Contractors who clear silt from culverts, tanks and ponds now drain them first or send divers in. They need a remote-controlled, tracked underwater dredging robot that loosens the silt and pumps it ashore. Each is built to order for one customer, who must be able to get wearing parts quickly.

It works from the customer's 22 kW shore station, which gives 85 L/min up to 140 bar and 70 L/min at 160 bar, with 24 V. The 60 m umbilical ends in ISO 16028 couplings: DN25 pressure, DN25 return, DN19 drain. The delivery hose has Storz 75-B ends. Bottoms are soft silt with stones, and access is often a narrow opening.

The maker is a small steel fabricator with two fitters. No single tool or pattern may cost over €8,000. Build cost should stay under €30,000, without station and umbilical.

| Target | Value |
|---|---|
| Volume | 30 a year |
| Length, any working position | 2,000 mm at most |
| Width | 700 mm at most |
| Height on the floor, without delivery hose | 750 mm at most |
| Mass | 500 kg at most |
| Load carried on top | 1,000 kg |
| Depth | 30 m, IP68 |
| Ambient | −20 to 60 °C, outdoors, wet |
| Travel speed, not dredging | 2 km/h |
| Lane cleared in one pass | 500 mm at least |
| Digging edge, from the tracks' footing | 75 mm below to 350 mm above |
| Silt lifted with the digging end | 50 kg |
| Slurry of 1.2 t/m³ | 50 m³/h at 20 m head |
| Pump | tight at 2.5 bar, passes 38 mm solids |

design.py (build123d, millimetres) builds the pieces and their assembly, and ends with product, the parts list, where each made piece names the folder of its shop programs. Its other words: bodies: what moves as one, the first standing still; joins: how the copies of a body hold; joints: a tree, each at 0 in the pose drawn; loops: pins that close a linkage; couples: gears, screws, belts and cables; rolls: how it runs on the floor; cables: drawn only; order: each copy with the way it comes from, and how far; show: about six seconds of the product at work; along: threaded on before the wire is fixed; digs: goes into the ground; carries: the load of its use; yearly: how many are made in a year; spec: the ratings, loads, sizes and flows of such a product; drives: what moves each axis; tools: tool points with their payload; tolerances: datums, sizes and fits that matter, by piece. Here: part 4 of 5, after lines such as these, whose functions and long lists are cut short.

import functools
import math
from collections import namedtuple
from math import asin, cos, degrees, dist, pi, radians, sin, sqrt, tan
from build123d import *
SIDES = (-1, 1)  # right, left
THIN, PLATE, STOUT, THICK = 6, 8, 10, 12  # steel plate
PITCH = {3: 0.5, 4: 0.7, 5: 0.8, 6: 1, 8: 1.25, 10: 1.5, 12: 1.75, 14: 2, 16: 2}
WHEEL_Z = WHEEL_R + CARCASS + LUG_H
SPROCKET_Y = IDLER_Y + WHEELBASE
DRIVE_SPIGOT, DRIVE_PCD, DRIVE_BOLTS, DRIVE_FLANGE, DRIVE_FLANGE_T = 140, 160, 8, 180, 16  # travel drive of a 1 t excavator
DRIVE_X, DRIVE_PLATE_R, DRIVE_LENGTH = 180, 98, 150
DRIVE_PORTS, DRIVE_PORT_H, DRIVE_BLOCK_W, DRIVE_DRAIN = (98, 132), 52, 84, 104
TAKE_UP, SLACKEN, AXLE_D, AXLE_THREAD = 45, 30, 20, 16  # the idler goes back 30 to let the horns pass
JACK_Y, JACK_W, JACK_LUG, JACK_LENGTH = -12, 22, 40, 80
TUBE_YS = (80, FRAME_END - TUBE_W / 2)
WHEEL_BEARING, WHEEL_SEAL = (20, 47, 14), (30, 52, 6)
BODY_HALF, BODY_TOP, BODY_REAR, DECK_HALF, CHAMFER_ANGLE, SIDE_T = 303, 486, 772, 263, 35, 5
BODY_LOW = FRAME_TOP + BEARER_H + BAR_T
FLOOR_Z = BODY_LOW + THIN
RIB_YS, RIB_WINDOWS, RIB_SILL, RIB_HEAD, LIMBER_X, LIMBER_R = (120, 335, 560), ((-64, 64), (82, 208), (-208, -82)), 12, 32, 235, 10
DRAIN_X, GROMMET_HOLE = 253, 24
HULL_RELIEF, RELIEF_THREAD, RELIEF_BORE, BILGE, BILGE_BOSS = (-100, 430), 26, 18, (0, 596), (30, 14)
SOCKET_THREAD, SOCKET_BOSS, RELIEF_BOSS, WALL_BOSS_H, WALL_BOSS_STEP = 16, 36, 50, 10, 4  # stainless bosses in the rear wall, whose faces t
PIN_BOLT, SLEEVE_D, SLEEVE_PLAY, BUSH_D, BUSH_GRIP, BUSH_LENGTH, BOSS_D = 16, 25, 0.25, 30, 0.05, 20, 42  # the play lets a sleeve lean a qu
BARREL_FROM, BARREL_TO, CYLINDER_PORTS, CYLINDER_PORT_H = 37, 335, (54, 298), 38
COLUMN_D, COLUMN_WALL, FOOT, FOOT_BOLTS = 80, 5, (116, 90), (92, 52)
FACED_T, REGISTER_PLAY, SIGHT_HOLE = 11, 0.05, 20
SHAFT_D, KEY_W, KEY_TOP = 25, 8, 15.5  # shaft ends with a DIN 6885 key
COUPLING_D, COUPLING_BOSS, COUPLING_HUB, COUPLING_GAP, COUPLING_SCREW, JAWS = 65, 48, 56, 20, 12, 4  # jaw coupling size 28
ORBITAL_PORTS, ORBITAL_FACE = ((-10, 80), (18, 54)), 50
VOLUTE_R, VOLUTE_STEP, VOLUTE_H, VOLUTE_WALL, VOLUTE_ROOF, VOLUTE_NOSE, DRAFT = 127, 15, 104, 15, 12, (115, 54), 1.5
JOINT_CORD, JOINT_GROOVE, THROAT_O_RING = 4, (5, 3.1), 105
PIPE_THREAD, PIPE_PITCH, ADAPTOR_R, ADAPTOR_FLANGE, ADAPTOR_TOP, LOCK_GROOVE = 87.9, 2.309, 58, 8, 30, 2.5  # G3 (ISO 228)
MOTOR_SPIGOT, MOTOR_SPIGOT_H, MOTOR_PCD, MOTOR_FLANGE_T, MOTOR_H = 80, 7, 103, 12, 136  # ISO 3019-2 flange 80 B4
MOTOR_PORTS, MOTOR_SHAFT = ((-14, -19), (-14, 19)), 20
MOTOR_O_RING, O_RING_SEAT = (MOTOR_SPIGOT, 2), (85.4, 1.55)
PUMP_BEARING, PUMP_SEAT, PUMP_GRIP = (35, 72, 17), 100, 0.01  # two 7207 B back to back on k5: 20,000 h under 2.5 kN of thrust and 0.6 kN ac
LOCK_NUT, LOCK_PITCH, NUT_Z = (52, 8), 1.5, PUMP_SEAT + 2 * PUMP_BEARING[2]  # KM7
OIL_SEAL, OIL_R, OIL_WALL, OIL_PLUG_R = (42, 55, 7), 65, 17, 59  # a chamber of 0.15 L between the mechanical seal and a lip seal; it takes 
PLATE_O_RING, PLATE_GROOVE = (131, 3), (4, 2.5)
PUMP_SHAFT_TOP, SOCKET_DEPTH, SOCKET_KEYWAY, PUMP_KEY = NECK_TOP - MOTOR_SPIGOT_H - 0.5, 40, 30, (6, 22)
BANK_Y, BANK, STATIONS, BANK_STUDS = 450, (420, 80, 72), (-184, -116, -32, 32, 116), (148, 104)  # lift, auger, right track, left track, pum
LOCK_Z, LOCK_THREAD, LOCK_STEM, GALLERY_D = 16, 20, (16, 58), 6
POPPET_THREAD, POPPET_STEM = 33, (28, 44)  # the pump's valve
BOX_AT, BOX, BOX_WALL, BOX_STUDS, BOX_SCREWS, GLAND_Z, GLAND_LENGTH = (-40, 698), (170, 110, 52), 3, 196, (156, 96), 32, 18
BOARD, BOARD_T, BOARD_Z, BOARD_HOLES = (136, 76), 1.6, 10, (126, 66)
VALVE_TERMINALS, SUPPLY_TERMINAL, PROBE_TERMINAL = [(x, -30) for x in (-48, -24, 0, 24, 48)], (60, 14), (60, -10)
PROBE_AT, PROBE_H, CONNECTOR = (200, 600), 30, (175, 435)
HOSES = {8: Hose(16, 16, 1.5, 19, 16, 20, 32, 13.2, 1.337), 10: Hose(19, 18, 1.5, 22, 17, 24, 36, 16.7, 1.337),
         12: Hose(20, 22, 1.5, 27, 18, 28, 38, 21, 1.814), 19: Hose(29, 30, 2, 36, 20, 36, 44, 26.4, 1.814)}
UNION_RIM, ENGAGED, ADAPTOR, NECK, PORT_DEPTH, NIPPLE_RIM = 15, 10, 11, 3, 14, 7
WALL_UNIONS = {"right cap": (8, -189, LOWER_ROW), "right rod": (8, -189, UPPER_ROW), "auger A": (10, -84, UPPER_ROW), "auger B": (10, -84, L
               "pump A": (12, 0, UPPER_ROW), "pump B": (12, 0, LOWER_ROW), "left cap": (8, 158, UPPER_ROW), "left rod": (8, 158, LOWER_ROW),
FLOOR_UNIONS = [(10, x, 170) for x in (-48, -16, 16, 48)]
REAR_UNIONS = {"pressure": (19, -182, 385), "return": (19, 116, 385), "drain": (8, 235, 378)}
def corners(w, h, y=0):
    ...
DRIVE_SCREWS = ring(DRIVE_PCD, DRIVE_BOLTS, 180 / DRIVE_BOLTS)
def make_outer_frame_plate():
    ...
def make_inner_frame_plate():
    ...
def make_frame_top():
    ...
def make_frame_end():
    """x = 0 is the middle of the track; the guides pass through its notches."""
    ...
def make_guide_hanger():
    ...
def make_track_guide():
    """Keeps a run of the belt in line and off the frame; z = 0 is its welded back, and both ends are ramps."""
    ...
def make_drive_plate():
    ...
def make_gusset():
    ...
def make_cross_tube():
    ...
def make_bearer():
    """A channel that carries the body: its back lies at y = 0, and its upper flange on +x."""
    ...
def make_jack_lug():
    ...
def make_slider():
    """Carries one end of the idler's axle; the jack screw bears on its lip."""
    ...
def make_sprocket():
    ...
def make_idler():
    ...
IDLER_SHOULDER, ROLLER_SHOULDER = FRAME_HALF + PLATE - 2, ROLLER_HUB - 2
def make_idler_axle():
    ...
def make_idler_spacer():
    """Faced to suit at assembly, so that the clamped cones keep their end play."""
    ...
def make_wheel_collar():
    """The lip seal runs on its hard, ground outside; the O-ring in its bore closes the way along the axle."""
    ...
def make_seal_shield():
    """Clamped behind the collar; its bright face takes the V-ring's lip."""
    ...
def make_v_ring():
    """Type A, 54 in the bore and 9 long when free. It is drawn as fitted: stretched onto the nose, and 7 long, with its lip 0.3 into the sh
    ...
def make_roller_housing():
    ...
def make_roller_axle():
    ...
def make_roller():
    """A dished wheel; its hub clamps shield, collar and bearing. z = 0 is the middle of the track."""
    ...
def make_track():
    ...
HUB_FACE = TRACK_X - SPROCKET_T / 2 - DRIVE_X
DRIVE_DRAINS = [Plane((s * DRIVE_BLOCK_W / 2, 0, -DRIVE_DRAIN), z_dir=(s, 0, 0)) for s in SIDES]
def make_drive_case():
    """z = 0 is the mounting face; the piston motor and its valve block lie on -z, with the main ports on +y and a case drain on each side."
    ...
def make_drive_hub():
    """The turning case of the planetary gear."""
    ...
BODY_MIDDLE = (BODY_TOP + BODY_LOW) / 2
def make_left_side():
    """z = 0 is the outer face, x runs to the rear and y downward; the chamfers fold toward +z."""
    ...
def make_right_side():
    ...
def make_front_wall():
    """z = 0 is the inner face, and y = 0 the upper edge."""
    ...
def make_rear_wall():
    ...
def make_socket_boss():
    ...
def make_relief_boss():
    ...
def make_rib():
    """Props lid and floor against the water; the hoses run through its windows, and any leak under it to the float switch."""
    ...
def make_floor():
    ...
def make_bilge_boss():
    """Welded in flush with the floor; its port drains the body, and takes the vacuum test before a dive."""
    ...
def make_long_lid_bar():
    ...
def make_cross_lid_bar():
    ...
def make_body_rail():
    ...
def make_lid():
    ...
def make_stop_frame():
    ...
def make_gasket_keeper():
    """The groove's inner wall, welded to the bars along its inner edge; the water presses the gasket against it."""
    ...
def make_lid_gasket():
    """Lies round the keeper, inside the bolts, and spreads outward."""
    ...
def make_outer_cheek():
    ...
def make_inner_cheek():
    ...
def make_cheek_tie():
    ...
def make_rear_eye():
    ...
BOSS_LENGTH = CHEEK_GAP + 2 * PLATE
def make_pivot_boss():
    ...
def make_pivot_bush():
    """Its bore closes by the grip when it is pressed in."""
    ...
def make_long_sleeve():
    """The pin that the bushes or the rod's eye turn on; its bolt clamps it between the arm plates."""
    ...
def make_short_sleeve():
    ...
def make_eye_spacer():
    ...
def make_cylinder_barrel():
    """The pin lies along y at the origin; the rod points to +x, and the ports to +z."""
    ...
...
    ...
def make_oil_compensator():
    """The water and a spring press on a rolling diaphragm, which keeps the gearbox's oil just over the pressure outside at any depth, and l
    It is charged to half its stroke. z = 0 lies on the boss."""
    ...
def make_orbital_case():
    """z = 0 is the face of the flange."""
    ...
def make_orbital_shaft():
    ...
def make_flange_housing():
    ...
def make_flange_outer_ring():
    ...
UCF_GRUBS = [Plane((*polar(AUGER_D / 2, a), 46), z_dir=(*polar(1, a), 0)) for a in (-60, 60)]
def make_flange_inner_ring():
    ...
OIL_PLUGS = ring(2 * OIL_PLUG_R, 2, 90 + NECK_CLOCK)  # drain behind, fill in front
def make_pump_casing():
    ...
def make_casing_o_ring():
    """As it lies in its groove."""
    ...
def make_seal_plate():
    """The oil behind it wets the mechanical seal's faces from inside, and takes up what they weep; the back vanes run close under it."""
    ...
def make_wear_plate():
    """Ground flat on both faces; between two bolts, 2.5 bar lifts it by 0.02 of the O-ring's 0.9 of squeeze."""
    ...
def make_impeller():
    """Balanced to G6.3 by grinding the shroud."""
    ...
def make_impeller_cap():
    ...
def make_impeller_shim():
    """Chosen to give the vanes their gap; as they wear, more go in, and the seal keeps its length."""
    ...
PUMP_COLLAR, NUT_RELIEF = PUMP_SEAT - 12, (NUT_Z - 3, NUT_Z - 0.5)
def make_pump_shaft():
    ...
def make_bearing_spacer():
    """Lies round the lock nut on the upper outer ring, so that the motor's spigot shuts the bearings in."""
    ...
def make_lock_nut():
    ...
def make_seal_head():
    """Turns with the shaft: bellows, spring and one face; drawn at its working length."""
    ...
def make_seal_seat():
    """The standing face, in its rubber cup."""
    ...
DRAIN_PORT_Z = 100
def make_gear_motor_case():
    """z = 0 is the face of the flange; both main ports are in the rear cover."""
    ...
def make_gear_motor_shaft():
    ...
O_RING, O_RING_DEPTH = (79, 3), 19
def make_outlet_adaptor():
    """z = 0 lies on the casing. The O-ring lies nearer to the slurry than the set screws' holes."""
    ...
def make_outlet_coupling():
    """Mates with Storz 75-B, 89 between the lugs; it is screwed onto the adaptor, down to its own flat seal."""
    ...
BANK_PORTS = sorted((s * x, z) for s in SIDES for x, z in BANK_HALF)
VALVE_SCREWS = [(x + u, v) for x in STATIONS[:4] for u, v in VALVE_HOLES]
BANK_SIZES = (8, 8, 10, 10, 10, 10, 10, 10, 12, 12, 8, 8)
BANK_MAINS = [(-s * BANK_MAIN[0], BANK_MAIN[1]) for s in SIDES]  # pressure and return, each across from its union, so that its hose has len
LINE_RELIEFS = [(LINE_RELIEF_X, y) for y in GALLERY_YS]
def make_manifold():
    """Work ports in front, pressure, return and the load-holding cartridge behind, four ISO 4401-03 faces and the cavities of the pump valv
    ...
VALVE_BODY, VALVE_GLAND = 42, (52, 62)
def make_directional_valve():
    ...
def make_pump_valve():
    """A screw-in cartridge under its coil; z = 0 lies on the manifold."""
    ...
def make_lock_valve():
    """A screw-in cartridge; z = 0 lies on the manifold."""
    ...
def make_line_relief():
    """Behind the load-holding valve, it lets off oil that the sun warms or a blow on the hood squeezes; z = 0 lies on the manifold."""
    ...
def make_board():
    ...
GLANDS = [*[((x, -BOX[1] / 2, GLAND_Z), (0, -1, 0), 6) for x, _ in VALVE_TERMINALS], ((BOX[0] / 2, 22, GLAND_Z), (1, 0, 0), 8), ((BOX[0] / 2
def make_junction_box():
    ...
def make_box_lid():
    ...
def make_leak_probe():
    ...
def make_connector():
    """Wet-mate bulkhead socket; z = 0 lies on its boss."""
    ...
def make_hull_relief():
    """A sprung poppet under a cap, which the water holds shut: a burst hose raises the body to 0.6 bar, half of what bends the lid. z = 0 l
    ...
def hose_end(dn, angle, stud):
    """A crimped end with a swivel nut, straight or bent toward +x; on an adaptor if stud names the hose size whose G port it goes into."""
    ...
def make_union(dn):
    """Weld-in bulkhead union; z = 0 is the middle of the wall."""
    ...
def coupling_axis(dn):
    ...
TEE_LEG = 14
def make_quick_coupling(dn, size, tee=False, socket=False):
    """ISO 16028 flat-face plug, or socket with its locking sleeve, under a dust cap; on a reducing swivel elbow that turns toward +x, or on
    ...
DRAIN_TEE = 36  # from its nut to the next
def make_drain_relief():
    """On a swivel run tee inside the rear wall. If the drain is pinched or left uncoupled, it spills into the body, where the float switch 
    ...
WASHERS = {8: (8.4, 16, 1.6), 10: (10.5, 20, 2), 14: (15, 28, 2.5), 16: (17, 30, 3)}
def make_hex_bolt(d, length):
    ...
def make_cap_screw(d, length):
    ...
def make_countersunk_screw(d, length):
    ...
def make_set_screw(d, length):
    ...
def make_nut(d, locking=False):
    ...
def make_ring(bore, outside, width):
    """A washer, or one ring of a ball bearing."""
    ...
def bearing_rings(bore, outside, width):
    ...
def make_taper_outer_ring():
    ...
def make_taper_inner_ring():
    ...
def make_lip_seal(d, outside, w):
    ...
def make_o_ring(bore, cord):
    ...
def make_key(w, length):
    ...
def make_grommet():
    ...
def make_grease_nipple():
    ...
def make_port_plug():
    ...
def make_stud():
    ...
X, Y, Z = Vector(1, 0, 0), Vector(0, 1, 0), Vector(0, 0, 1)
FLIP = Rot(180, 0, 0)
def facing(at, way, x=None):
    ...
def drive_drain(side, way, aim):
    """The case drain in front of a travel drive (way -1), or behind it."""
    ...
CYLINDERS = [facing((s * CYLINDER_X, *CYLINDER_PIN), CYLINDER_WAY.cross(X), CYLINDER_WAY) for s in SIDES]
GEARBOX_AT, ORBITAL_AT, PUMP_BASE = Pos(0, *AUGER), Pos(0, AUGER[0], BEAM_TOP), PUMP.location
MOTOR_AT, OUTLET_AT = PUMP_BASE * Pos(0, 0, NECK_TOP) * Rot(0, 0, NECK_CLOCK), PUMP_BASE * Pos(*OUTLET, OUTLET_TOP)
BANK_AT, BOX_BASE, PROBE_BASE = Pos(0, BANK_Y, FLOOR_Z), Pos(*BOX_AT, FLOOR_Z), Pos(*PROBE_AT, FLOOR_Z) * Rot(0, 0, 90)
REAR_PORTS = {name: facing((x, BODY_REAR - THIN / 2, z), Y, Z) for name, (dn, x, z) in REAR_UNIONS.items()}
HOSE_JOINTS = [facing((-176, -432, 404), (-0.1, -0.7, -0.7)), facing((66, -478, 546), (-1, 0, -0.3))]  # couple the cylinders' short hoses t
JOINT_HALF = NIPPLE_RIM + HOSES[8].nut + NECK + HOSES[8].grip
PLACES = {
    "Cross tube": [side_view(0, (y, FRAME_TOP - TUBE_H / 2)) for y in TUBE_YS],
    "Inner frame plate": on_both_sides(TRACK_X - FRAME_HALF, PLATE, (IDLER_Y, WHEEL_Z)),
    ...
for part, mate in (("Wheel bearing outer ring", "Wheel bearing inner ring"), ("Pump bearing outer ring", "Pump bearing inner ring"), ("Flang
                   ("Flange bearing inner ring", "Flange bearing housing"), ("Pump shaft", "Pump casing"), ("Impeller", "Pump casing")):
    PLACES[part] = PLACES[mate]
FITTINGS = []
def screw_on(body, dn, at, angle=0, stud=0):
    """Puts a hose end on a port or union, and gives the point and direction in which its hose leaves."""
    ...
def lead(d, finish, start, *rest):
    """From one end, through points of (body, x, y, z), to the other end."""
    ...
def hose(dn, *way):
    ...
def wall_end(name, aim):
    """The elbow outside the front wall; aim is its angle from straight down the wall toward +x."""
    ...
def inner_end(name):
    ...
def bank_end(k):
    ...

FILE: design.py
def floor_end(k, way):
    dn, x, y = FLOOR_UNIONS[k]
    return screw_on("frame", dn, facing((x, y, BODY_LOW + THIN / 2 + way * UNION_RIM), way * Z, Y), 90)


def rear_end(name, aim=None):
    """Inside the rear wall: straight on the drain's tee, or an elbow whose aim is its angle from straight up toward +x."""
    return screw_on("frame", REAR_UNIONS[name][0], REAR_PORTS[name] * FLIP * Pos(0, 0, UNION_RIM + DRAIN_TEE * (aim is None)) * Rot(0, 0, -(aim or 0)), 0 if aim is None else 90)


def main_end(k):
    x, z = BANK_MAINS[k]
    return screw_on("frame", 19, BANK_AT * facing((x, BANK[1] / 2, z), Y, X), stud=19)

def cylinder_end(side, port, aim=0):
    return screw_on(f"{SIDE_NAMES[side]} barrel", 8, CYLINDERS[side] * Pos(CYLINDER_PORTS[port], 0, CYLINDER_PORT_H) * Rot(0, 0, aim), 0 if port else 90, 8)


def orbital_end(port):
    x, z = ORBITAL_PORTS[port]
    return screw_on("head", 10, ORBITAL_AT * facing((x, -ORBITAL_FACE - 2, z), -Y, X), stud=12)


def motor_end(port, aim):
    return screw_on("head", 12, MOTOR_AT * Pos(*MOTOR_PORTS[port], MOTOR_H) * Rot(0, 0, aim), 45, 12)


def joint_end(k, way, reach=JOINT_HALF):
    return ("head", "left barrel")[k], (HOSE_JOINTS[k] * Pos(0, 0, way * reach)).position, way * HOSE_JOINTS[k].z_axis.direction


def box_end(k, terminal):
    at, way, _ = GLANDS[k]
    mouth = BOX_BASE.position + Vector(at)
    return ("frame", *(mouth + Vector(way) * (GLAND_LENGTH + 3))), ("frame", *(mouth - Vector(way) * BOX_WALL)), ("frame", BOX_BASE.position + Vector(*terminal, BOARD_Z + BOARD_T + 8), (Vector(way) + Z).normalized())


SIDE_NAMES = ("right", "left")
F, H, RB, LB = "frame", "head", "right barrel", "left barrel"
INNER_HOSES = [
    *[hose(WALL_UNIONS[name][0], inner_end(name), (F, x, RIB_YS[0], z), bank_end(k)) for name, k, x, z in (
        ("right rod", 1, -186, 426), ("right cap", 0, -192, 376), ("auger B", 3, -96, 381), ("left rod", 10, 162, 382), ("left cap", 11, 170, 418))],
    hose(10, inner_end("auger A"), (F, -100, RIB_YS[0], 420), (F, -130, 240, 377), bank_end(2)),
    hose(12, inner_end("pump B"), (F, 43, RIB_YS[0], 386), (F, 81, 220, 381), bank_end(8)),
    hose(12, inner_end("pump A"), (F, 23, RIB_YS[0], 428), (F, 93, 214, 400), bank_end(9)),
    *[hose(10, floor_end(k, 1), bank_end(4 + k)) for k in range(4)],
    # the mains cross over the junction box, so that each has one easy bend to take up its length
    hose(19, main_end(0), (F, 131, 645, 406), (F, 73, 687, 449), (F, -54, 695, 463), rear_end("pressure", 52)),
    hose(19, main_end(1), (F, -127, 651, 407), (F, -64, 694, 428), rear_end("return", -62)),
    hose(8, inner_end("drain"), (F, 143, RIB_YS[0], 394), (F, 169, 192, 407), (F, 228, 261, 407), *[(F, DRAIN_X, y + 16 * s, BODY_MIDDLE) for y in RIB_YS[1:] for s in SIDES], rear_end("drain")),
]
INNER_FITTINGS = len(FITTINGS)
TRACK_HOSES = [hose(10, floor_end(k, -1), (F, 0.8 * s * (DRIVE_X - z), TUBE_YS[1], 268), screw_on(F, 10, facing((s * (DRIVE_X - z), SPROCKET_Y, WHEEL_Z + DRIVE_PORT_H), Z, -Y), 90, 10))
               for k, (s, z) in enumerate([(-1, DRIVE_PORTS[0]), (-1, DRIVE_PORTS[1]), (1, DRIVE_PORTS[1]), (1, DRIVE_PORTS[0])])]
TRACK_HOSES += [  # the right drive's leakage runs through the left one's case to the tee under the drain coupling
    hose(8, *[screw_on(F, 8, drive_drain(k, -1, -SIDES[k] * X), 90, 8) for k in (0, 1)]),
    hose(8, screw_on(F, 8, drive_drain(1, 1, Z), 90, 8), (F, 98, 767, 241), (F, 212, 807, 270), screw_on(F, 8, REAR_PORTS["drain"] * facing((-TEE_LEG, 0, UNION_RIM + coupling_axis(8)), -X, Z))),
]
HEAD_HOSES = [
    hose(8, cylinder_end(0, 0, 10), (RB, -227, -280, 527), (H, -173, -370, 470), joint_end(0, -1)),
    hose(8, joint_end(0, 1), (H, -198, -500, 320), (H, -208, -476, 257), (H, -212, -403, 248), (H, -203, -258, 335), wall_end("right cap", 2)),
    hose(8, cylinder_end(0, 1), (RB, -250, -480, 571), (RB, -246, -524, 564), (RB, -237, -561, 492), (RB, -227, -555, 417), (H, -218, -483, 382), (H, -212, -339, 409), (F, -205, -210, 429), wall_end("right rod", -11)),
    hose(8, cylinder_end(1, 0), (LB, 257, -343, 563), (LB, 221, -426, 574), (LB, 176, -465, 572), joint_end(1, -1)),
    hose(8, joint_end(1, 1), (LB, -37, -453, 498), (H, -19, -377, 458), (H, 37, -303, 446), (F, 94, -189, 426), wall_end("left cap", -14)),
    hose(8, cylinder_end(1, 1), (LB, 250, -471, 582), (LB, 235, -546, 574), (LB, 228, -572, 506), (LB, 221, -569, 445), (H, 205, -524, 376), (H, 191, -431, 349), (H, 154, -295, 336), wall_end("left rod", 5)),
    hose(10, wall_end("auger A", -46), (F, -175, -199, 425), (H, -191, -303, 405), (H, -194, -414, 391), (H, -194, -530, 395), (H, -187, -662, 407), (H, -163, -766, 423), (H, -103, -844, 434), (H, -43, -838, 442), orbital_end(0)),
    hose(10, wall_end("auger B", -60), (F, -176, -209, 390), (H, -189, -297, 375), (H, -200, -410, 370), (H, -194, -532, 375), (H, -176, -668, 388), (H, -135, -779, 403), (H, -85, -843, 414), (H, -20, -841, 420), orbital_end(1)),
    # the pump's two loops are opened to a radius of 70 and point up at both ends: through the whole lift they clear the wall,
    # and keep 58 or more from the axis of the discharge hose, where 52 are needed
    hose(12, wall_end("pump A", 140), (F, 72, -46, 582), (F, 80, -104, 643), (F, 41, -176, 651), (F, -14, -202, 639), motor_end(0, 280)),
    hose(12, wall_end("pump B", 115), (F, 92, -90, 501), (F, 62, -78, 601), (F, 0, -107, 622), (H, -70, -195, 558), motor_end(1, 245)),
    hose(8, wall_end("drain", 19), (F, 129, -216, 309), (H, 105, -255, 284), (H, 52, -286, 305), screw_on(H, 8, MOTOR_AT * facing((0, 42, DRAIN_PORT_Z), Y, X) * Rot(0, 0, 68), 90, 8)),
]
COUPLED_ENDS = [lead(d, finish, joint_end(k, 1, a), joint_end(k, -1, -b)) for k in (0, 1)  # two crimped ends on a nipple, which hang in the line
                for d, finish, a, b in ((HOSES[8].ferrule, "zinc steel", -JOINT_HALF, -NIPPLE_RIM), (HOSES[8].spanner, "blackened steel", -NIPPLE_RIM, NIPPLE_RIM), (HOSES[8].ferrule, "zinc steel", NIPPLE_RIM, JOINT_HALF))]

# Supply: 24 V, 6.4 A at most, from the shore station, whose stop button and radio watchdog cut it, so that every valve springs to its off position.
# Umbilical: 60 m of 2 x 6 mm2 and a twisted pair; each core drops 1.1 V, so the coils keep 21.7 V and the RS-485 lines stay within their -7 to +12 V.
# Umbilical socket -> 4 x 1.5 cable (24 V, 0 V, RS-485 A and B) -> board J1 -> 10 A fuse in a holder -> coil rail; a 5 V, 0.5 A regulator feeds controller and transceiver.
# Coils, 24 V 1.25 A each, five at most at one time, on low-side switches with freewheel diodes, through 3 x 0.75 cables; the pulse width sets each speed:
#   lift up and down Q1, Q2 on J2; auger Q3, Q4 on J3; right track Q5, Q6 on J4; left track Q7, Q8 on J5; slurry pump, on or off, Q9 on J6.
# Float switch -> 2 x 0.5 cable -> J7 -> controller input. There are no brakes or encoders: counterbalance valves hold the tracks, and the load-holding valve both cylinders.
#   The oil that it locks in the cap ends and in the rod ends goes to the return line at 160 bar, through a line relief for each.
# Oil, through the pressure, return and drain couplings: the 22 kW station's power-limited pump gives 85 L/min up to 140 bar, and 70 at 160; the umbilical is anchored to the rear eyes.
# Its hoses are 60 m long: DN25 for pressure and return, DN19 for the drain. Warm oil is taken as 0.04 Pa s, and oil cooled by the water as 0.1.
# Dredging takes 80 L/min, which the station gives at 147 bar: the slurry pump 59, which it gets first, the auger 17, and the tracks 2 each at 0.2 km/h.
#   Lost on the way to the pump's motor and back: umbilical 6.7 bar, couplings and mains 2.5, priority control 7, poppet valve 2, hoses 4; that is 22 bar, and 36 with cold oil.
#   The 125 bar that are left give 44 N m at 2200 rpm, and 111 bar give 39; 60 m3/h at 20 m and 50% take 34 N m with slurry of 1.2 t/m3.
# Travelling at 2 km/h with the pump off takes 40 L/min, and the lift 6.
# Case drains: 5 L/min lose 0.6 bar in the umbilical and 0.4 in the DN8 hoses, or 2.5 in all when cold; with 2.6 bar of head at 30 m the cases see 3.6 to 5.1 bar.
#   Their shaft seals bear 10 bar, and the drain's relief valve opens at 7.
WIRES = [
    *[lead(6, "grey plastic", (F, Vector(x, BANK_Y + VALVE_GLAND[0], FLOOR_Z + BANK[2] + VALVE_GLAND[1]), Y), (F, window, RIB_YS[2], 440), (F, (window + BOX_AT[0] + terminal[0]) / 2, 590, 396), *box_end(k, terminal))
      for k, (x, window, terminal) in enumerate(zip(STATIONS, (-140, -108, -32, 32, 104), VALVE_TERMINALS))],
    lead(8, "black rubber", (F, Vector(CONNECTOR[0], BODY_REAR + WALL_BOSS_H - 20, CONNECTOR[1]), -Y), (F, 178, 700, 408), (F, 146, 692, 356), (F, 102, 708, 354), *box_end(5, SUPPLY_TERMINAL)),
    lead(5, "grey plastic", (F, (PROBE_BASE * Pos(26, 0, PROBE_H)).position, Z), (F, 178, 634, 384), (F, 120, 668, 370), *box_end(6, PROBE_TERMINAL)),
]


def each(name, piece):
    return [at * piece for at in PLACES[name]]


if __name__ == "__main__":
    wheel_rings, pump_rings = bearing_rings(*WHEEL_BEARING), bearing_rings(*PUMP_BEARING)
    assembly = Compound(children=[
        *each("Cross tube", make_cross_tube()),  # Cross tube
        *each("Inner frame plate", make_inner_frame_plate()),  # Inner frame plate
        *each("Outer frame plate", make_outer_frame_plate()),  # Outer frame plate
        *each("Frame top", make_frame_top()),  # Frame top
        *each("Frame end", make_frame_end()),  # Frame end
        *each("Guide hanger", make_guide_hanger()),  # Guide hanger
        *each("Track guide", make_track_guide()),  # Track guide
        *each("Drive plate", make_drive_plate()),  # Drive plate
        *each("Gusset", make_gusset()),  # Gusset
        *each("Jack lug", make_jack_lug()),  # Jack lug
        *each("Bearer", make_bearer()),  # Bearer
        *each("Travel drive case", make_drive_case()),  # Travel drive case
        *each("Travel drive hub", make_drive_hub()),  # Travel drive hub
        *each("Drive screw, thread lock", make_cap_screw(10, 25)),  # Drive screw, thread lock
        *each("Port plug", make_port_plug()),  # Port plug
        *each("Sprocket", make_sprocket()),  # Sprocket
        *each("Sprocket screw, thread lock", make_cap_screw(10, 35)),  # Sprocket screw, thread lock
        *each("Roller housing", make_roller_housing()),  # Roller housing
        *each("Housing screw, thread lock", make_cap_screw(8, 16)),  # Housing screw, thread lock
        *each("Roller axle", make_roller_axle()),  # Roller axle
        *each("Roller", make_roller()),  # Roller
        *each("Idler", make_idler()),  # Idler
        *each("Idler axle", make_idler_axle()),  # Idler axle
        *each("Idler spacer", make_idler_spacer()),  # Idler spacer
        *each("Idler bearing inner ring", make_taper_inner_ring()),  # Idler bearing inner ring
        *each("Idler bearing outer ring", make_taper_outer_ring()),  # Idler bearing outer ring
        *each("Wheel collar", make_wheel_collar()),  # Wheel collar
        *each("Collar O-ring", make_o_ring(AXLE_D, 2)),  # Collar O-ring
        *each("Slider", make_slider()),  # Slider
        *each("Jack screw", make_hex_bolt(12, JACK_LENGTH)),  # Jack screw
        *each("Jack nut", make_nut(12)),  # Jack nut
        *each("Wheel bearing inner ring", wheel_rings[0]),  # Wheel bearing inner ring
        *each("Wheel seal", make_lip_seal(*WHEEL_SEAL)),  # Wheel seal
        *each("V-ring", make_v_ring()),  # V-ring
        *each("Seal shield", make_seal_shield()),  # Seal shield
        *each("Axle washer", make_ring(*WASHERS[16])),  # Axle washer
        *each("Axle nut", make_nut(16, True)),  # Axle nut
        *each("Track", make_track()),  # Track
        *each("Floor", make_floor()),  # Floor
        *each("Body rail", make_body_rail()),  # Body rail
        *each("Body washer", make_ring(*WASHERS[10])),  # Body washer
        *each("Body bolt, thread lock", make_hex_bolt(10, 20)),  # Body bolt, thread lock
        *each("Right side", make_right_side()),  # Right side
        *each("Left side", make_left_side()),  # Left side
        *each("Front wall", make_front_wall()),  # Front wall
        *each("Rear wall", make_rear_wall()),  # Rear wall
        *each("Rib", make_rib()),  # Rib
        *each("Long lid bar", make_long_lid_bar()),  # Long lid bar
        *each("Cross lid bar", make_cross_lid_bar()),  # Cross lid bar
        *each("Outer cheek", make_outer_cheek()),  # Outer cheek
        *each("Inner cheek", make_inner_cheek()),  # Inner cheek
        *each("Cheek tie", make_cheek_tie()),  # Cheek tie
        *each("Pivot boss", make_pivot_boss()),  # Pivot boss
        *each("Rear eye", make_rear_eye()),  # Rear eye
        *each("Weld stud", make_stud()),  # Weld stud
        *each("Bilge boss", make_bilge_boss()),  # Bilge boss
        *each("Union DN8", make_union(8)),  # Union DN8
        *each("Union DN10", make_union(10)),  # Union DN10
        *each("Union DN12", make_union(12)),  # Union DN12
        *each("Union DN19", make_union(19)),  # Union DN19
        *each("Stop frame", make_stop_frame()),  # Stop frame
        *each("Gasket keeper", make_gasket_keeper()),  # Gasket keeper
        *each("Lid gasket", make_lid_gasket()),  # Lid gasket
        *each("Lid", make_lid()),  # Lid
        *each("Lid washer", make_ring(*WASHERS[8])),  # Lid washer
        *each("Lid bolt, thread lock", make_hex_bolt(8, 25)),  # Lid bolt, thread lock
        *each("Grommet", make_grommet()),  # Grommet
        *each("Manifold", make_manifold()),  # Manifold
        *each("Directional valve", make_directional_valve()),  # Directional valve
        *each("Pump valve", make_pump_valve()),  # Pump valve
        *each("Load-holding valve", make_lock_valve()),  # Load-holding valve
        *each("Line relief valve", make_line_relief()),  # Line relief valve
        *each("Valve screw", make_cap_screw(5, 50)),  # Valve screw
        *each("Junction box", make_junction_box()),  # Junction box
        *each("Driver board", make_board()),  # Driver board
        *each("Board screw", make_cap_screw(3, 8)),  # Board screw
        *each("Box lid", make_box_lid()),  # Box lid
        *each("Box screw", make_cap_screw(4, 12)),  # Box screw
        *each("Leak probe", make_leak_probe()),  # Leak probe
        *each("Stud nut", make_nut(8, True)),  # Stud nut
        *each("Umbilical socket", make_connector()),  # Umbilical socket
        *each("Socket boss", make_socket_boss()),  # Socket boss
        *each("Hull relief valve", make_hull_relief()),  # Hull relief valve
        *each("Relief boss", make_relief_boss()),  # Relief boss
        *each("Main coupling", make_quick_coupling(19, 25)),  # Main coupling
        *each("Return coupling", make_quick_coupling(19, 25, socket=True)),  # Return coupling
        *each("Drain coupling", make_quick_coupling(8, 19, tee=True)),  # Drain coupling
        *each("Drain relief valve", make_drain_relief()),  # Drain relief valve
        *each("Pivot bush", make_pivot_bush()),  # Pivot bush
        *each("Grease nipple", make_grease_nipple()),  # Grease nipple
        *each("Long sleeve", make_long_sleeve()),  # Long sleeve
        *each("Arm washer", make_ring(*WASHERS[16])),  # Arm washer
        *each("Arm bolt", make_hex_bolt(16, 100)),  # Arm bolt
        *each("Pin nut", make_nut(16, True)),  # Pin nut
        *each("Short sleeve", make_short_sleeve()),  # Short sleeve
        *each("Cheek bolt", make_hex_bolt(16, 70)),  # Cheek bolt
        *each("Eye spacer", make_eye_spacer()),  # Eye spacer
        *each("Cylinder barrel", make_cylinder_barrel()),  # Cylinder barrel
        *each("Cylinder rod", make_cylinder_rod()),  # Cylinder rod
        *each("Hood shell", make_hood_shell()),  # Hood shell
        *each("Hood liner", make_hood_liner()),  # Hood liner
        *each("Liner rib", make_liner_rib()),  # Liner rib
        *each("Lip bar", make_lip_bar()),  # Lip bar
        *each("End plate", make_end_plate()),  # End plate
        *each("Arm plate", make_arm_plate()),  # Arm plate
        *each("Arm tie", make_arm_tie()),  # Arm tie
        *each("Front beam", make_front_beam()),  # Front beam
        *each("Rear beam", make_rear_beam()),  # Rear beam
        *each("Motor seat", make_motor_seat()),  # Motor seat
        *each("Lamp deck", make_lamp_deck()),  # Lamp deck
        *each("Column", make_column()),  # Column
        *each("Column foot", make_column_foot()),  # Column foot
        *each("Throat cheek", make_throat_cheek()),  # Throat cheek
        *each("Front throat wall", make_front_throat_wall()),  # Front throat wall
        *each("Rear throat wall", make_rear_throat_wall()),  # Rear throat wall
        *each("Throat flange", make_throat_flange()),  # Throat flange
        *each("Gearbox case", make_gearbox_case()),  # Gearbox case
        *each("Gearbox cover", make_gearbox_cover()),  # Gearbox cover
        *each("Gearbox input shaft", make_gearbox_input()),  # Gearbox input shaft
        *each("Gearbox output shaft", make_gearbox_output()),  # Gearbox output shaft
        *each("Oil compensator", make_oil_compensator()),  # Oil compensator
        *each("Gearbox bolt, thread lock", make_hex_bolt(8, 20)),  # Gearbox bolt, thread lock
        *each("Auger shaft", make_auger_shaft()),  # Auger shaft
        *each("Right flight", make_right_flight()),  # Right flight
        *each("Left flight", make_left_flight()),  # Left flight
        *each("Cross bolt", make_hex_bolt(10, 70)),  # Cross bolt
        *each("Cross bolt nut", make_nut(10, True)),  # Cross bolt nut
        *each("Flange bearing housing", make_flange_housing()),  # Flange bearing housing
        *each("Flange bearing bolt", make_hex_bolt(14, 45)),  # Flange bearing bolt
        *each("Flange bearing washer", make_ring(*WASHERS[14])),  # Flange bearing washer
        *each("Flange bearing nut, thread lock", make_nut(14)),  # Flange bearing nut, thread lock
        *each("Flange bearing set screw, thread lock", make_set_screw(10, 8)),  # Flange bearing set screw, thread lock
        *each("Coupling hub", make_coupling_hub()),  # Coupling hub
        *each("Coupling spider", make_coupling_spider()),  # Coupling spider
        *each("Coupling screw, thread lock", make_set_screw(6, 8)),  # Coupling screw, thread lock
        *each("Neck plug", make_set_screw(10, 8)),  # Neck plug
        *each("Sight plug", make_set_screw(SIGHT_HOLE, 10)),  # Sight plug
        *each("Auger motor case", make_orbital_case()),  # Auger motor case
        *each("Auger motor screw, thread lock", make_cap_screw(12, 30)),  # Auger motor screw, thread lock
        *each("Pump casing", make_pump_casing()),  # Pump casing
        *each("Pump bearing inner ring", pump_rings[0]),  # Pump bearing inner ring
        *each("Bearing lock nut, thread lock", make_lock_nut()),  # Bearing lock nut, thread lock
        *each("Pump lip seal", make_lip_seal(*OIL_SEAL)),  # Pump lip seal
        *each("Oil plug", make_set_screw(10, 8)),  # Oil plug
        *each("Bearing spacer", make_bearing_spacer()),  # Bearing spacer
        *each("Seal plate", make_seal_plate()),  # Seal plate
        *each("Seal plate O-ring", make_o_ring(*PLATE_O_RING)),  # Seal plate O-ring
        *each("Seal plate screw, thread lock", make_countersunk_screw(6, 20)),  # Seal plate screw, thread lock
        *each("Seal seat", make_seal_seat()),  # Seal seat
        *each("Seal head", make_seal_head()),  # Seal head
        *each("Impeller shim", make_impeller_shim()),  # Impeller shim
        *each("Impeller key", make_key(*PUMP_KEY)),  # Impeller key
        *each("Impeller cap", make_impeller_cap()),  # Impeller cap
        *each("Impeller bolt, thread lock", make_hex_bolt(10, 30)),  # Impeller bolt, thread lock
        *each("Casing O-ring", make_casing_o_ring()),  # Casing O-ring
        *each("Throat O-ring", make_o_ring(THROAT_O_RING, JOINT_CORD)),  # Throat O-ring
        *each("Wear plate", make_wear_plate()),  # Wear plate
        *each("Wear plate bolt, thread lock", make_hex_bolt(8, 25)),  # Wear plate bolt, thread lock
        *each("Throat bolt, thread lock", make_hex_bolt(10, 20)),  # Throat bolt, thread lock
        *each("Motor O-ring", make_o_ring(*MOTOR_O_RING)),  # Motor O-ring
        *each("Pump motor case", make_gear_motor_case()),  # Pump motor case
        *each("Pump motor shaft", make_gear_motor_shaft()),  # Pump motor shaft
        *each("Pump motor screw, thread lock", make_cap_screw(8, 25)),  # Pump motor screw, thread lock
        *each("Vent plug, thread lock", make_set_screw(8, 10)),  # Vent plug, thread lock
        *each("Outlet adaptor", make_outlet_adaptor()),  # Outlet adaptor
        *each("Outlet coupling", make_outlet_coupling()),  # Outlet coupling
        *each("Outlet O-ring", make_o_ring(*O_RING)),  # Outlet O-ring
        *each("Outlet set screw, thread lock", make_set_screw(8, 12)),  # Outlet set screw, thread lock
        *each("Wheel bearing outer ring", wheel_rings[1]),  # Wheel bearing outer ring
        *each("Pump bearing outer ring", pump_rings[1]),  # Pump bearing outer ring
        *each("Flange bearing outer ring", make_flange_outer_ring()),  # Flange bearing outer ring
        *each("Flange bearing inner ring", make_flange_inner_ring()),  # Flange bearing inner ring
        *each("Auger motor shaft", make_orbital_shaft()),  # Auger motor shaft
        *each("Pump shaft", make_pump_shaft()),  # Pump shaft
        *each("Impeller", make_impeller()),  # Impeller
        *each("Bent hose end DN8", hose_end(8, 45, 0)),  # Bent hose end DN8
        *each("Straight port end DN8", hose_end(8, 0, 8)),  # Straight port end DN8
        *each("Bent hose end DN10", hose_end(10, 45, 0)),  # Bent hose end DN10
        *each("Straight port end DN10", hose_end(10, 0, 10)),  # Straight port end DN10
        *each("Bent hose end DN12", hose_end(12, 45, 0)),  # Bent hose end DN12
        *each("Straight port end DN12", hose_end(12, 0, 12)),  # Straight port end DN12
        *each("Elbow hose end DN10", hose_end(10, 90, 0)),  # Elbow hose end DN10
        *each("Straight port end DN19", hose_end(19, 0, 19)),  # Straight port end DN19
        *each("Elbow hose end DN19", hose_end(19, 90, 0)),  # Elbow hose end DN19
        *each("Straight hose end DN8", hose_end(8, 0, 0)),  # Straight hose end DN8
        *each("Elbow port end DN10", hose_end(10, 90, 10)),  # Elbow port end DN10
        *each("Elbow port end DN8", hose_end(8, 90, 8)),  # Elbow port end DN8
        *each("Elbow hose end DN8", hose_end(8, 90, 0)),  # Elbow hose end DN8
        *each("Straight motor end DN10", hose_end(10, 0, 12)),  # Straight motor end DN10
        *each("Elbow hose end DN12", hose_end(12, 90, 0)),  # Elbow hose end DN12
        *each("Bent port end DN12", hose_end(12, 45, 12)),  # Bent port end DN12
    ])


# ---------------------------------------------------------------- The product

def every(*names):
    return [f"{name}-{k + 1}" for name in names for k in range(len(PLACES[name]))]


def some(name, *numbers):
    return [f"{name}-{k}" for k in numbers]


def of_side(side, *names):
    return [copy for name in names for half in [len(PLACES[name]) // 2] for copy in every(name)[side * half:(side + 1) * half]]


def of_wheel(wheel, *names):
    """Wheels 0 to 3 are the rollers, 4 and 5 the idlers."""
    return [f"{name}-{2 * wheel + k}" for name in names for k in (1, 2)]


def way_of(copy, sign=1):
    name, _, number = copy.rpartition("-")
    return [round(sign * v, 6) for v in PLACES[name][int(number) - 1].z_axis.direction]


def put(copies, way=None, travel=0):
    return {"put": [copies] if isinstance(copies, str) else copies, **({"from": list(way), "travel": travel} if way else {})}


def fit(copies, travel, sign=1):
    """Each copy goes in along its own z; those that come the same way share a step."""
    ways = {}
    for copy in copies:
        ways.setdefault(tuple(way_of(copy, sign)), []).append(copy)
    return [put(same, way, travel) for way, same in ways.items()]


def led(copies, travel, *moves):
    """Each copy is brought in by the moves, last first, and then goes home along its own z."""
    return [{"put": step["put"], "path": [[travel * v for v in step["from"]], *map(list, moves)]} for step in fit(copies, travel)]


def group(name, steps, way=None, travel=0):
    return [{"group": name, "steps": steps}, put("@" + name, way, travel)]


def thread(d, start, end, male=False, pitch=None):
    return {"male": male, "d": d, "pitch": pitch or PITCH[d], "from": list(start), "to": list(end)}


def port(dn, at, way):
    return thread(HOSES[dn].port, at, Vector(at) + Vector(way) * (PORT_DEPTH - 2), pitch=HOSES[dn].port_pitch)


def axle_threads(shoulder):
    return [thread(AXLE_THREAD, (0, 0, s * (shoulder + 4)), (0, 0, s * (shoulder + 26)), True) for s in SIDES]


GREEN, BLACK, YELLOW, BLUE = "#55b62c paint", "#161616 paint", "#f0b44c paint", "#3d86c6 paint"
BLACK_ZINC = "black zinc steel"
S235, S355, C45 = "mild steel S235", "structural steel S355", "steel C45"
MADE = {
    (S355, BLACK): ("Inner frame plate", "Outer frame plate", "Frame top", "Frame end", "Guide hanger", "Track guide", "Gusset", "Jack lug", "Slider", "Cross tube", "Bearer", "Drive plate"),
    (C45, BLACK): ("Sprocket", "Roller", "Roller housing", "Seal plate"),
    ("ductile iron", BLACK): ("Idler",),
    (C45, "zinc steel"): ("Roller axle", "Idler axle", "Idler spacer", "Bearing spacer"),
    ("stainless steel 304", "stainless steel"): ("Impeller cap", "Impeller shim", "Outlet adaptor", "Seal shield"),
    ("stainless steel 316", "stainless steel"): ("Socket boss", "Relief boss"),  # welded in with 309L wire
    ("acetal (POM)", "black plastic"): ("Eye spacer",),
    ("phosphor bronze", "bronze"): ("Pivot bush",),
    (S355, GREEN): ("Floor", "Lid", "Rib", "Front wall", "Rear wall", "Hood shell", "Hood liner", "Liner rib", "Lip bar", "Right flight", "Left flight"),
    (S235, GREEN): ("Body rail", "Right side", "Left side", "Long lid bar", "Cross lid bar", "Stop frame", "Gasket keeper", "Outer cheek", "Inner cheek", "Cheek tie", "Pivot boss", "Rear eye", "End plate",
                    "Arm plate", "Arm tie", "Front beam", "Rear beam", "Motor seat", "Lamp deck", "Column", "Column foot", "Throat cheek", "Front throat wall", "Rear throat wall", "Throat flange", "Auger shaft"),
    ("rubber NBR", "black rubber"): ("Lid gasket",),
    ("cast iron", YELLOW): ("Pump casing",),
    ("alloy steel 42CrMo4", BLACK): ("Impeller",),
    ("wear steel 450 HB", BLACK): ("Wear plate",),
    ("stainless steel 420", "stainless steel"): ("Pump shaft", "Long sleeve", "Short sleeve", "Wheel collar"),
    ("FR4", "green plastic"): ("Driver board",),
}
pieces = {name: {"folder": name.lower().replace(" ", "_"), "material": material, "finish": finish} for (material, finish), names in MADE.items() for name in names}
pieces["Roller axle"]["threads"], pieces["Idler axle"]["threads"] = axle_threads(ROLLER_SHOULDER), axle_threads(IDLER_SHOULDER)
pieces["Pivot boss"]["threads"] = [thread(6, (0, -BOSS_D / 2, BOSS_LENGTH / 2), (0, -BUSH_D / 2, BOSS_LENGTH / 2))]
pieces["Pump shaft"]["threads"] = [thread(PUMP_BEARING[0], (0, 0, NUT_RELIEF[1]), (0, 0, PUMP_SHAFT_TOP), True, LOCK_PITCH)]
pieces["Pump casing"]["threads"] = [thread(10, (*p, VOLUTE_H), (*p, VOLUTE_H - VOLUTE_ROOF), pitch=1) for p in OIL_PLUGS]

for name, d in (("Socket boss", SOCKET_THREAD), ("Relief boss", RELIEF_THREAD)):
    pieces[name]["threads"] = [thread(d, (0, 0, WALL_BOSS_H), (0, 0, -THIN), pitch=1.5)]
pieces["Column"]["threads"] = [thread(SIGHT_HOLE, (0, -COLUMN_D / 2, SIGHT_Z), (0, COLUMN_WALL - COLUMN_D / 2, SIGHT_Z), pitch=1.5)]
pieces["Outlet adaptor"]["threads"] = [thread(PIPE_THREAD, (0, 0, ADAPTOR_FLANGE + 5), (0, 0, ADAPTOR_TOP), True, PIPE_PITCH)]

STANDARD = {
    "Drive screw, thread lock": ("ISO4762 M10x25", BLACK), "Sprocket screw, thread lock": ("ISO4762 M10x35", BLACK), "Housing screw, thread lock": ("ISO4762 M8x16", BLACK),
    "Jack screw": ("ISO4017 M12x80", BLACK_ZINC), "Jack nut": ("ISO4032 M12", BLACK_ZINC), "Axle washer": ("ISO7089 M16", BLACK_ZINC), "Axle nut": ("ISO7040 M16", BLACK_ZINC), "Collar O-ring": ("ORING 20x2", "black rubber"),
    "Wheel bearing inner ring": ("BEARING 6204", "steel"), "Wheel bearing outer ring": ("BEARING 6204", "steel"), "Body bolt, thread lock": ("ISO4017 M10x20", "zinc steel"), "Body washer": ("ISO7089 M10", "zinc steel"),
    "Lid washer": ("ISO7089 M8", GREEN), "Lid bolt, thread lock": ("ISO4017 M8x25", GREEN), "Board screw": ("ISO4762 M3x8", "zinc steel"), "Box screw": ("ISO4762 M4x12", "zinc steel"), "Stud nut": ("ISO7040 M8", "zinc steel"),
    "Arm washer": ("ISO7089 M16", GREEN), "Arm bolt": ("ISO4017 M16x100", GREEN), "Cheek bolt": ("ISO4017 M16x70", GREEN), "Pin nut": ("ISO7040 M16", GREEN),
    "Gearbox bolt, thread lock": ("ISO4017 M8x20", "zinc steel"), "Cross bolt nut": ("ISO7040 M10", GREEN),
    "Flange bearing bolt": ("ISO4017 M14x45", GREEN), "Flange bearing washer": ("ISO7089 M14", GREEN), "Flange bearing nut, thread lock": ("ISO4032 M14", GREEN),
    "Auger motor screw, thread lock": ("ISO4762 M12x30", "blackened steel"), "Impeller bolt, thread lock": ("ISO4017 M10x30", "stainless steel"), "Wear plate bolt, thread lock": ("ISO4017 M8x25", "stainless steel"),
    "Throat bolt, thread lock": ("ISO4017 M10x20", "stainless steel"), "Pump motor screw, thread lock": ("ISO4762 M8x25", "blackened steel"),
    "Outlet O-ring": ("ORING 79x3", "black rubber"), "Motor O-ring": ("ORING 80x2", "black rubber"), "Outlet set screw, thread lock": ("ISO4026 M8x12", "stainless steel"), "Valve screw": ("ISO4762 M5x50", "blackened steel"),
    "Vent plug, thread lock": ("ISO4026 M8x10", YELLOW), "Seal plate screw, thread lock": ("ISO10642 M6x20", "stainless steel"), "Seal plate O-ring": ("ORING 131x3", "black rubber"), "Throat O-ring": ("ORING 105x4", "black rubber"),
    "Flange bearing set screw, thread lock": ("ISO4026 M10x8", "stainless steel"), "Coupling screw, thread lock": ("ISO4026 M6x8", "zinc steel"),
}
pieces |= {name: {"bought": size, "finish": finish} for name, (size, finish) in STANDARD.items()}


def bought(name, material, finish, grams, threads=()):
    return {"bought": name, "material": material, "finish": finish, "grams": grams, **({"threads": list(threads)} if threads else {})}


TRAVEL_DRIVE = "hydraulic travel drive: 12.5 mL piston motor, 37:1 planetary reducer, counterbalance and relief valves, face seal, 10 bar shaft seal, 1000 N m at 160 bar"
CYLINDER = "hydraulic cylinder 50/25, stroke stopped at 100, bushed eye ends for 25 mm pins, hose-rupture valve built into the rod-end port, 160 bar"
TAPER_BEARING = "taper roller bearing 30204, 20 x 47 x 15.25"
GEARBOX_UNIT = "right-angle bevel gearbox 1:1 with through shaft, farm type with forged module 5 gears, wholly oil filled, doubled lip seals, the inner ones pressure type BAB for 1 MPa, 170 N m"
JAW_COUPLING = "jaw coupling size 28, long zinc-plated steel hubs bored 25 with keyways and fitted with grease, spider 98 Shore A, 160 N m, 320 at peak"
ORBITAL = "orbital hydraulic motor BMR 80, SAE A flange, 25 mm keyed shaft, G1/2 ports, 150 N m at 135 bar"
GEAR_MOTOR = "hydraulic gear motor 25 mL, flange 80 B4, case drain, 10 bar shaft seal and overrun check valve, 57 N m at 160 bar, 2200 rpm"
FACE_SEAL = "mechanical shaft seal 28 mm, short type 301, silicon carbide faces, nbr bellows and cup, 6 bar"
ANGULAR_BEARING = "angular contact ball bearing 7207 B, 35 x 72 x 17, 31 kN, greased, one of a matched pair"
FLANGE_UNIT = "four-bolt flange ball bearing, 50 mm bore, 111 between the bolts, stainless insert with triple-lip seals"
pieces |= {
    "Track": bought("rubber track 150 x 72 x 33, steel cord and embedded bars", "rubber", "black rubber", 15500) | {"flexible": True},
    "Travel drive case": bought(TRAVEL_DRIVE, "cast iron", BLACK, 10500, [*[thread(10, (*p, 0), (*p, DRIVE_FLANGE_T)) for p in DRIVE_SCREWS], *[port(10, (0, DRIVE_PORT_H, -z), -Y) for z in DRIVE_PORTS],
                                                                          *[port(8, at.origin, -at.z_dir) for at in DRIVE_DRAINS]]),
    "Travel drive hub": bought(TRAVEL_DRIVE, "steel", BLACK, 7000, [thread(10, (*p, HUB_FACE), (*p, HUB_FACE - DRIVE_FLANGE_T)) for p in DRIVE_SCREWS]),
    "Idler bearing inner ring": bought(TAPER_BEARING, "bearing steel 100Cr6", "steel", 80),
    "Idler bearing outer ring": bought(TAPER_BEARING, "bearing steel 100Cr6", "steel", 40),
    "Wheel seal": bought("rotary shaft seal 30 x 52 x 6, pressure type BAB, 10 bar, nbr", "rubber", "black rubber", 18),
    "V-ring": bought("V-ring VA-60, axial dirt seal for 58 to 63 mm, nbr", "rubber", "black rubber", 6),
    "Port plug": bought("screw plug DIN908 G1/4 with its seal, steel, hexagon socket 6", "steel", "zinc steel", 17, [thread(HOSES[8].port, (0, 0, 0), (0, 0, -12), True, HOSES[8].port_pitch)]),
    "Bilge boss": bought("weld-in half socket G1/4, 30 x 14, faced for a sealing ring", S235, "steel", 63, [thread(HOSES[8].port, (0, 0, 0), (0, 0, BILGE_BOSS[1]), pitch=HOSES[8].port_pitch)]),
    "Grease nipple": bought("grease nipple M6, DIN 71412 A, straight", "zinc steel", "zinc steel", 3.1, [thread(6, (0, 0, 0), (0, 0, -5.5), True)]),
    "Weld stud": bought("drawn-arc weld stud M8 x 25, ISO 13918 PD, steel 4.8", S235, "steel", 9, [thread(8, (0, 0, 6), (0, 0, 25), True)]),
    "Manifold": bought("hydraulic manifold, four compensated stations ISO 4401-03, with main relief, priority flow control and a cartridge cavity for the pump, auger cross-port reliefs at 135 bar, "
                       "and both lift cylinders in parallel behind a cartridge cavity, with two more for their line reliefs, 100 L/min, 250 bar", "aluminium", "aluminium", 6300,
                       [*[port(dn, (x, -BANK[1] / 2, z), Y) for (x, z), dn in zip(BANK_PORTS, BANK_SIZES)], *[port(19, (x, BANK[1] / 2, z), -Y) for x, z in BANK_MAINS],
                        *[thread(5, (*p, BANK[2]), (*p, BANK[2] - 12)) for p in VALVE_SCREWS], thread(LOCK_THREAD, (STATIONS[0], BANK[1] / 2, LOCK_Z), (STATIONS[0], BANK[1] / 2 - 12, LOCK_Z), pitch=1.5),
                        *[thread(LOCK_THREAD, (*p, BANK[2]), (*p, BANK[2] - 12), pitch=1.5) for p in LINE_RELIEFS],
                        thread(POPPET_THREAD, (STATIONS[4], 0, BANK[2]), (STATIONS[4], 0, BANK[2] - PORT_DEPTH - 2), pitch=2)]),
    "Directional valve": bought("hydraulic 4/3 proportional solenoid valve NG6, spring centred, A and B to tank, 24 V 30 W, with port O-rings", "cast iron", "dark blue paint", 1950),
    "Pump valve": bought("hydraulic 2/2 solenoid poppet cartridge M33 x 2, normally closed, 150 L/min, 2 bar lost at 60, 24 V 30 W, with O-rings", "steel", "zinc steel", 650,
                         [thread(POPPET_THREAD, (0, 0, 0), (0, 0, -PORT_DEPTH), True, 2)]),
    "Load-holding valve": bought("hydraulic load-holding cartridge M20 x 1.5, two pilot-operated checks, 20 L/min, with O-rings", "steel", "zinc steel", 120, [thread(LOCK_THREAD, (0, 0, 0), (0, 0, -ENGAGED), True, 1.5)]),
    "Line relief valve": bought("hydraulic direct-acting poppet relief cartridge M20 x 1.5, set to 160 bar, 30 L/min, with O-rings", "steel", "zinc steel", 110, [thread(LOCK_THREAD, (0, 0, 0), (0, 0, -ENGAGED), True, 1.5)]),
    "Junction box": bought("junction box IP68, 170 x 110 x 52, with seven cable glands", "PC", "light grey plastic", 230,
                           [*[thread(3, (*p, BOARD_Z), (*p, BOARD_Z - 8)) for p in corners(*BOARD_HOLES)], *[thread(4, (*p, BOX[2]), (*p, BOX[2] - 12)) for p in corners(*BOX_SCREWS)]]),
    "Box lid": bought("junction box lid 170 x 110, with its seal", "PC", "light grey plastic", 85),
    "Leak probe": bought("miniature float switch, reed contact, closes in 15 mm of oil or water, 5 V", "PP", "black plastic", 20),
    "Umbilical socket": bought("wet-mate bulkhead power socket, 24 V 15 A supply and two data poles, M16 x 1.5, with face O-ring", "stainless steel 316", "black rubber", 110, [thread(SOCKET_THREAD, (0, 0, 0), (0, 0, -20), True, 1.5)]),
    "Hull relief valve": bought("pressure relief valve for submerged housings, M26 x 1.5, opens at 0.2 bar, passes 90 L/min at 0.6 bar, with face O-ring", "stainless steel 316", "stainless steel", 190,
                                [thread(RELIEF_THREAD, (0, 0, 0), (0, 0, -18), True, 1.5)]),
    "Cylinder barrel": bought(CYLINDER, "steel", GREEN, 3300, [port(8, (x, 0, CYLINDER_PORT_H), -Z) for x in CYLINDER_PORTS]),
    "Cylinder rod": bought(CYLINDER, "steel, hard chromed", "chrome", 1900),
    "Gearbox case": bought(GEARBOX_UNIT, "cast iron", "grey paint", 3900, [thread(10, Vector(NECK_PLUG) + (0, 2, 0), Vector(NECK_PLUG) + (0, 8, 0), pitch=1), port(12, COMPENSATOR_PORT.origin, -Y)]),
    "Gearbox cover": bought(GEARBOX_UNIT, "steel", "#d8362c paint", 120),
    "Gearbox input shaft": bought(GEARBOX_UNIT, "steel", "steel", 450),
    "Gearbox output shaft": bought(GEARBOX_UNIT, "steel", "steel", 1100),
    "Oil compensator": bought("subsea oil pressure compensator, 40 mL, spring-loaded nbr rolling diaphragm, 0.2 to 0.4 bar over ambient, capped filling valve, overfill relief, G1/2 stud with face O-ring", "stainless steel 316", "stainless steel", 450,
                              [thread(HOSES[12].port, (0, 0, 0), (0, 0, -ENGAGED), True, HOSES[12].port_pitch)]),
    "Coupling hub": bought(JAW_COUPLING, "steel", "zinc steel", 800, [thread(6, (-COUPLING_BOSS / 2, 0, COUPLING_SCREW), (-SHAFT_D / 2, 0, COUPLING_SCREW))]),
    "Coupling spider": bought(JAW_COUPLING, "TPU", "red plastic", 30),
    "Cross bolt": bought("hexagon bolt ISO 4014 M10 x 70, 10.9, with 44 of plain shank", "steel", GREEN, 54, [thread(10, (0, 0, -44), (0, 0, -70), True)]),
    "Flange bearing housing": bought(FLANGE_UNIT, "cast iron", GREEN, 1670),
    "Flange bearing outer ring": bought(FLANGE_UNIT, "stainless steel 440C with rubber seals", "bright steel", 429),
    "Flange bearing inner ring": bought(FLANGE_UNIT, "stainless steel 440C", "bright steel", 351, [thread(10, at.origin, at.offset(6).origin) for at in UCF_GRUBS]),
    "Auger motor case": bought(ORBITAL, "cast iron", BLUE, 5900, [port(12, (x, -ORBITAL_FACE - 2, z), Y) for x, z in ORBITAL_PORTS]),
    "Auger motor shaft": bought(ORBITAL, "steel", "steel", 1100),
    "Pump bearing inner ring": bought(ANGULAR_BEARING, "bearing steel 100Cr6", "steel", 100),
    "Pump bearing outer ring": bought(ANGULAR_BEARING, "bearing steel 100Cr6", "steel", 180),
    "Bearing lock nut, thread lock": bought("bearing lock nut KM7, M35 x 1.5", "steel", "steel", 60, [thread(PUMP_BEARING[0], (0, 0, 0), (0, 0, LOCK_NUT[1]), pitch=LOCK_PITCH)]),
    "Pump lip seal": bought("rotary shaft seal 42 x 55 x 7, pressure type BAB, fkm", "rubber", "black rubber", 14),
    **{name: bought(f"taper screw plug DIN906 M{d}x{pitch}, stainless, hexagon socket {d // 2}", "stainless steel 316", "stainless steel", grams, [thread(d, (0, 0, 0), (0, 0, -length), True, pitch)])
       for name, d, pitch, length, grams in (("Oil plug", 10, 1, 8, 4), ("Neck plug", 10, 1, 8, 4), ("Sight plug", SIGHT_HOLE, 1.5, 10, 19))},
    "Casing O-ring": bought("O-ring 283 x 4, nbr 70, laid into a shaped groove", "rubber NBR", "black rubber", 14),
    "Seal head": bought(FACE_SEAL, "stainless steel 316", "stainless steel", 55),
    "Seal seat": bought(FACE_SEAL, "silicon carbide", "black plastic", 30),
    "Impeller key": bought("parallel key DIN6885 A 6 x 6 x 22, stainless A4", "stainless steel 316", "stainless steel", 7),
    "Grommet": bought("rubber grommet for a 24 mm hole, bore 17, 6 mm wall", "rubber", "black rubber", 4) | {"flexible": True},
    "Pump motor case": bought(GEAR_MOTOR, "aluminium", "aluminium", 3400, [*[port(12, (*p, MOTOR_H), -Z) for p in MOTOR_PORTS], port(8, (0, 42, DRAIN_PORT_Z), -Y)]),
    "Pump motor shaft": bought(GEAR_MOTOR, "steel", "steel", 750),
    "Outlet coupling": bought("Storz 75-B hose coupling, G3 female thread with flat seal, 16 bar", "aluminium", "aluminium", 600,
                              [thread(PIPE_THREAD, (0, 0, ADAPTOR_FLANGE + 1), (0, 0, ADAPTOR_TOP), pitch=PIPE_PITCH)]),
}
# pressure is a plug and return a socket, so that the umbilical fits one way only
for name, dn, size, half, foot, grams in (("Main coupling", 19, 25, "plug", "elbow", 1000), ("Return coupling", 19, 25, "socket", "elbow", 1400), ("Drain coupling", 8, 19, "plug", "tee", 550)):
    pieces[name] = bought(f"flat-face quick coupling {half} ISO 16028 DN{size} on reducing swivel {foot}, with dust cap", "steel", "#b9bfc4 plastic", grams,
                          [thread(HOSES[dn].thread, (0, 0, 0), (0, 0, ENGAGED), pitch=HOSES[dn].pitch)])
pieces["Drain relief valve"] = bought("hydraulic case drain relief valve, opens at 7 bar, 20 L/min, on a swivel run tee M16 x 1.5", "steel", "zinc steel", 130,
                                      [thread(HOSES[8].thread, (0, 0, z), (0, 0, z + ENGAGED), z > 0, HOSES[8].pitch) for z in (0, DRAIN_TEE)])
pieces["Drain coupling"]["threads"].append(thread(HOSES[8].thread, (-TEE_LEG, 0, coupling_axis(8)), (-TEE_LEG - ENGAGED, 0, coupling_axis(8)), True, HOSES[8].pitch))
for dn, h in HOSES.items():
    pieces[f"Union DN{dn}"] = bought(f"weld-in bulkhead union M{h.thread} x {h.pitch}, ISO 8434-1 L, phosphated", S235, "steel", round(h.thread ** 2 / 4),
                                     [thread(h.thread, (0, 0, s * (UNION_RIM - 3)), (0, 0, s * (UNION_RIM + ENGAGED)), True, h.pitch) for s in SIDES])
for fitting in FITTINGS:
    dn, angle, stud = fitting.size
    h, g = HOSES[dn], HOSES[stud or dn]
    pieces[fitting.copy.rpartition("-")[0]] = bought(f"crimped hydraulic hose end DN{dn}, {angle} degrees, swivel nut M{h.thread} x {h.pitch}" + " on a port adaptor" * bool(stud), "steel", "zinc steel", round(h.d ** 2 * (0.4 if stud else 0.3)),
                                                     [thread(g.port, (0, 0, 0), (0, 0, -ENGAGED), True, g.port_pitch) if stud else thread(h.thread, (0, 0, 0), (0, 0, ENGAGED), pitch=h.pitch)])

HEAD_WELDMENT = ("Hood shell", "Hood liner", "Liner rib", "Lip bar", "End plate", "Arm plate", "Arm tie", "Front beam", "Rear beam", "Motor seat", "Lamp deck", "Column", "Column foot", "Throat cheek", "Front throat wall", "Rear throat wall", "Throat flange")
ROLLER_NAMES = [f"{side} {end} roller" for side in SIDE_NAMES for end in ("front", "rear")]
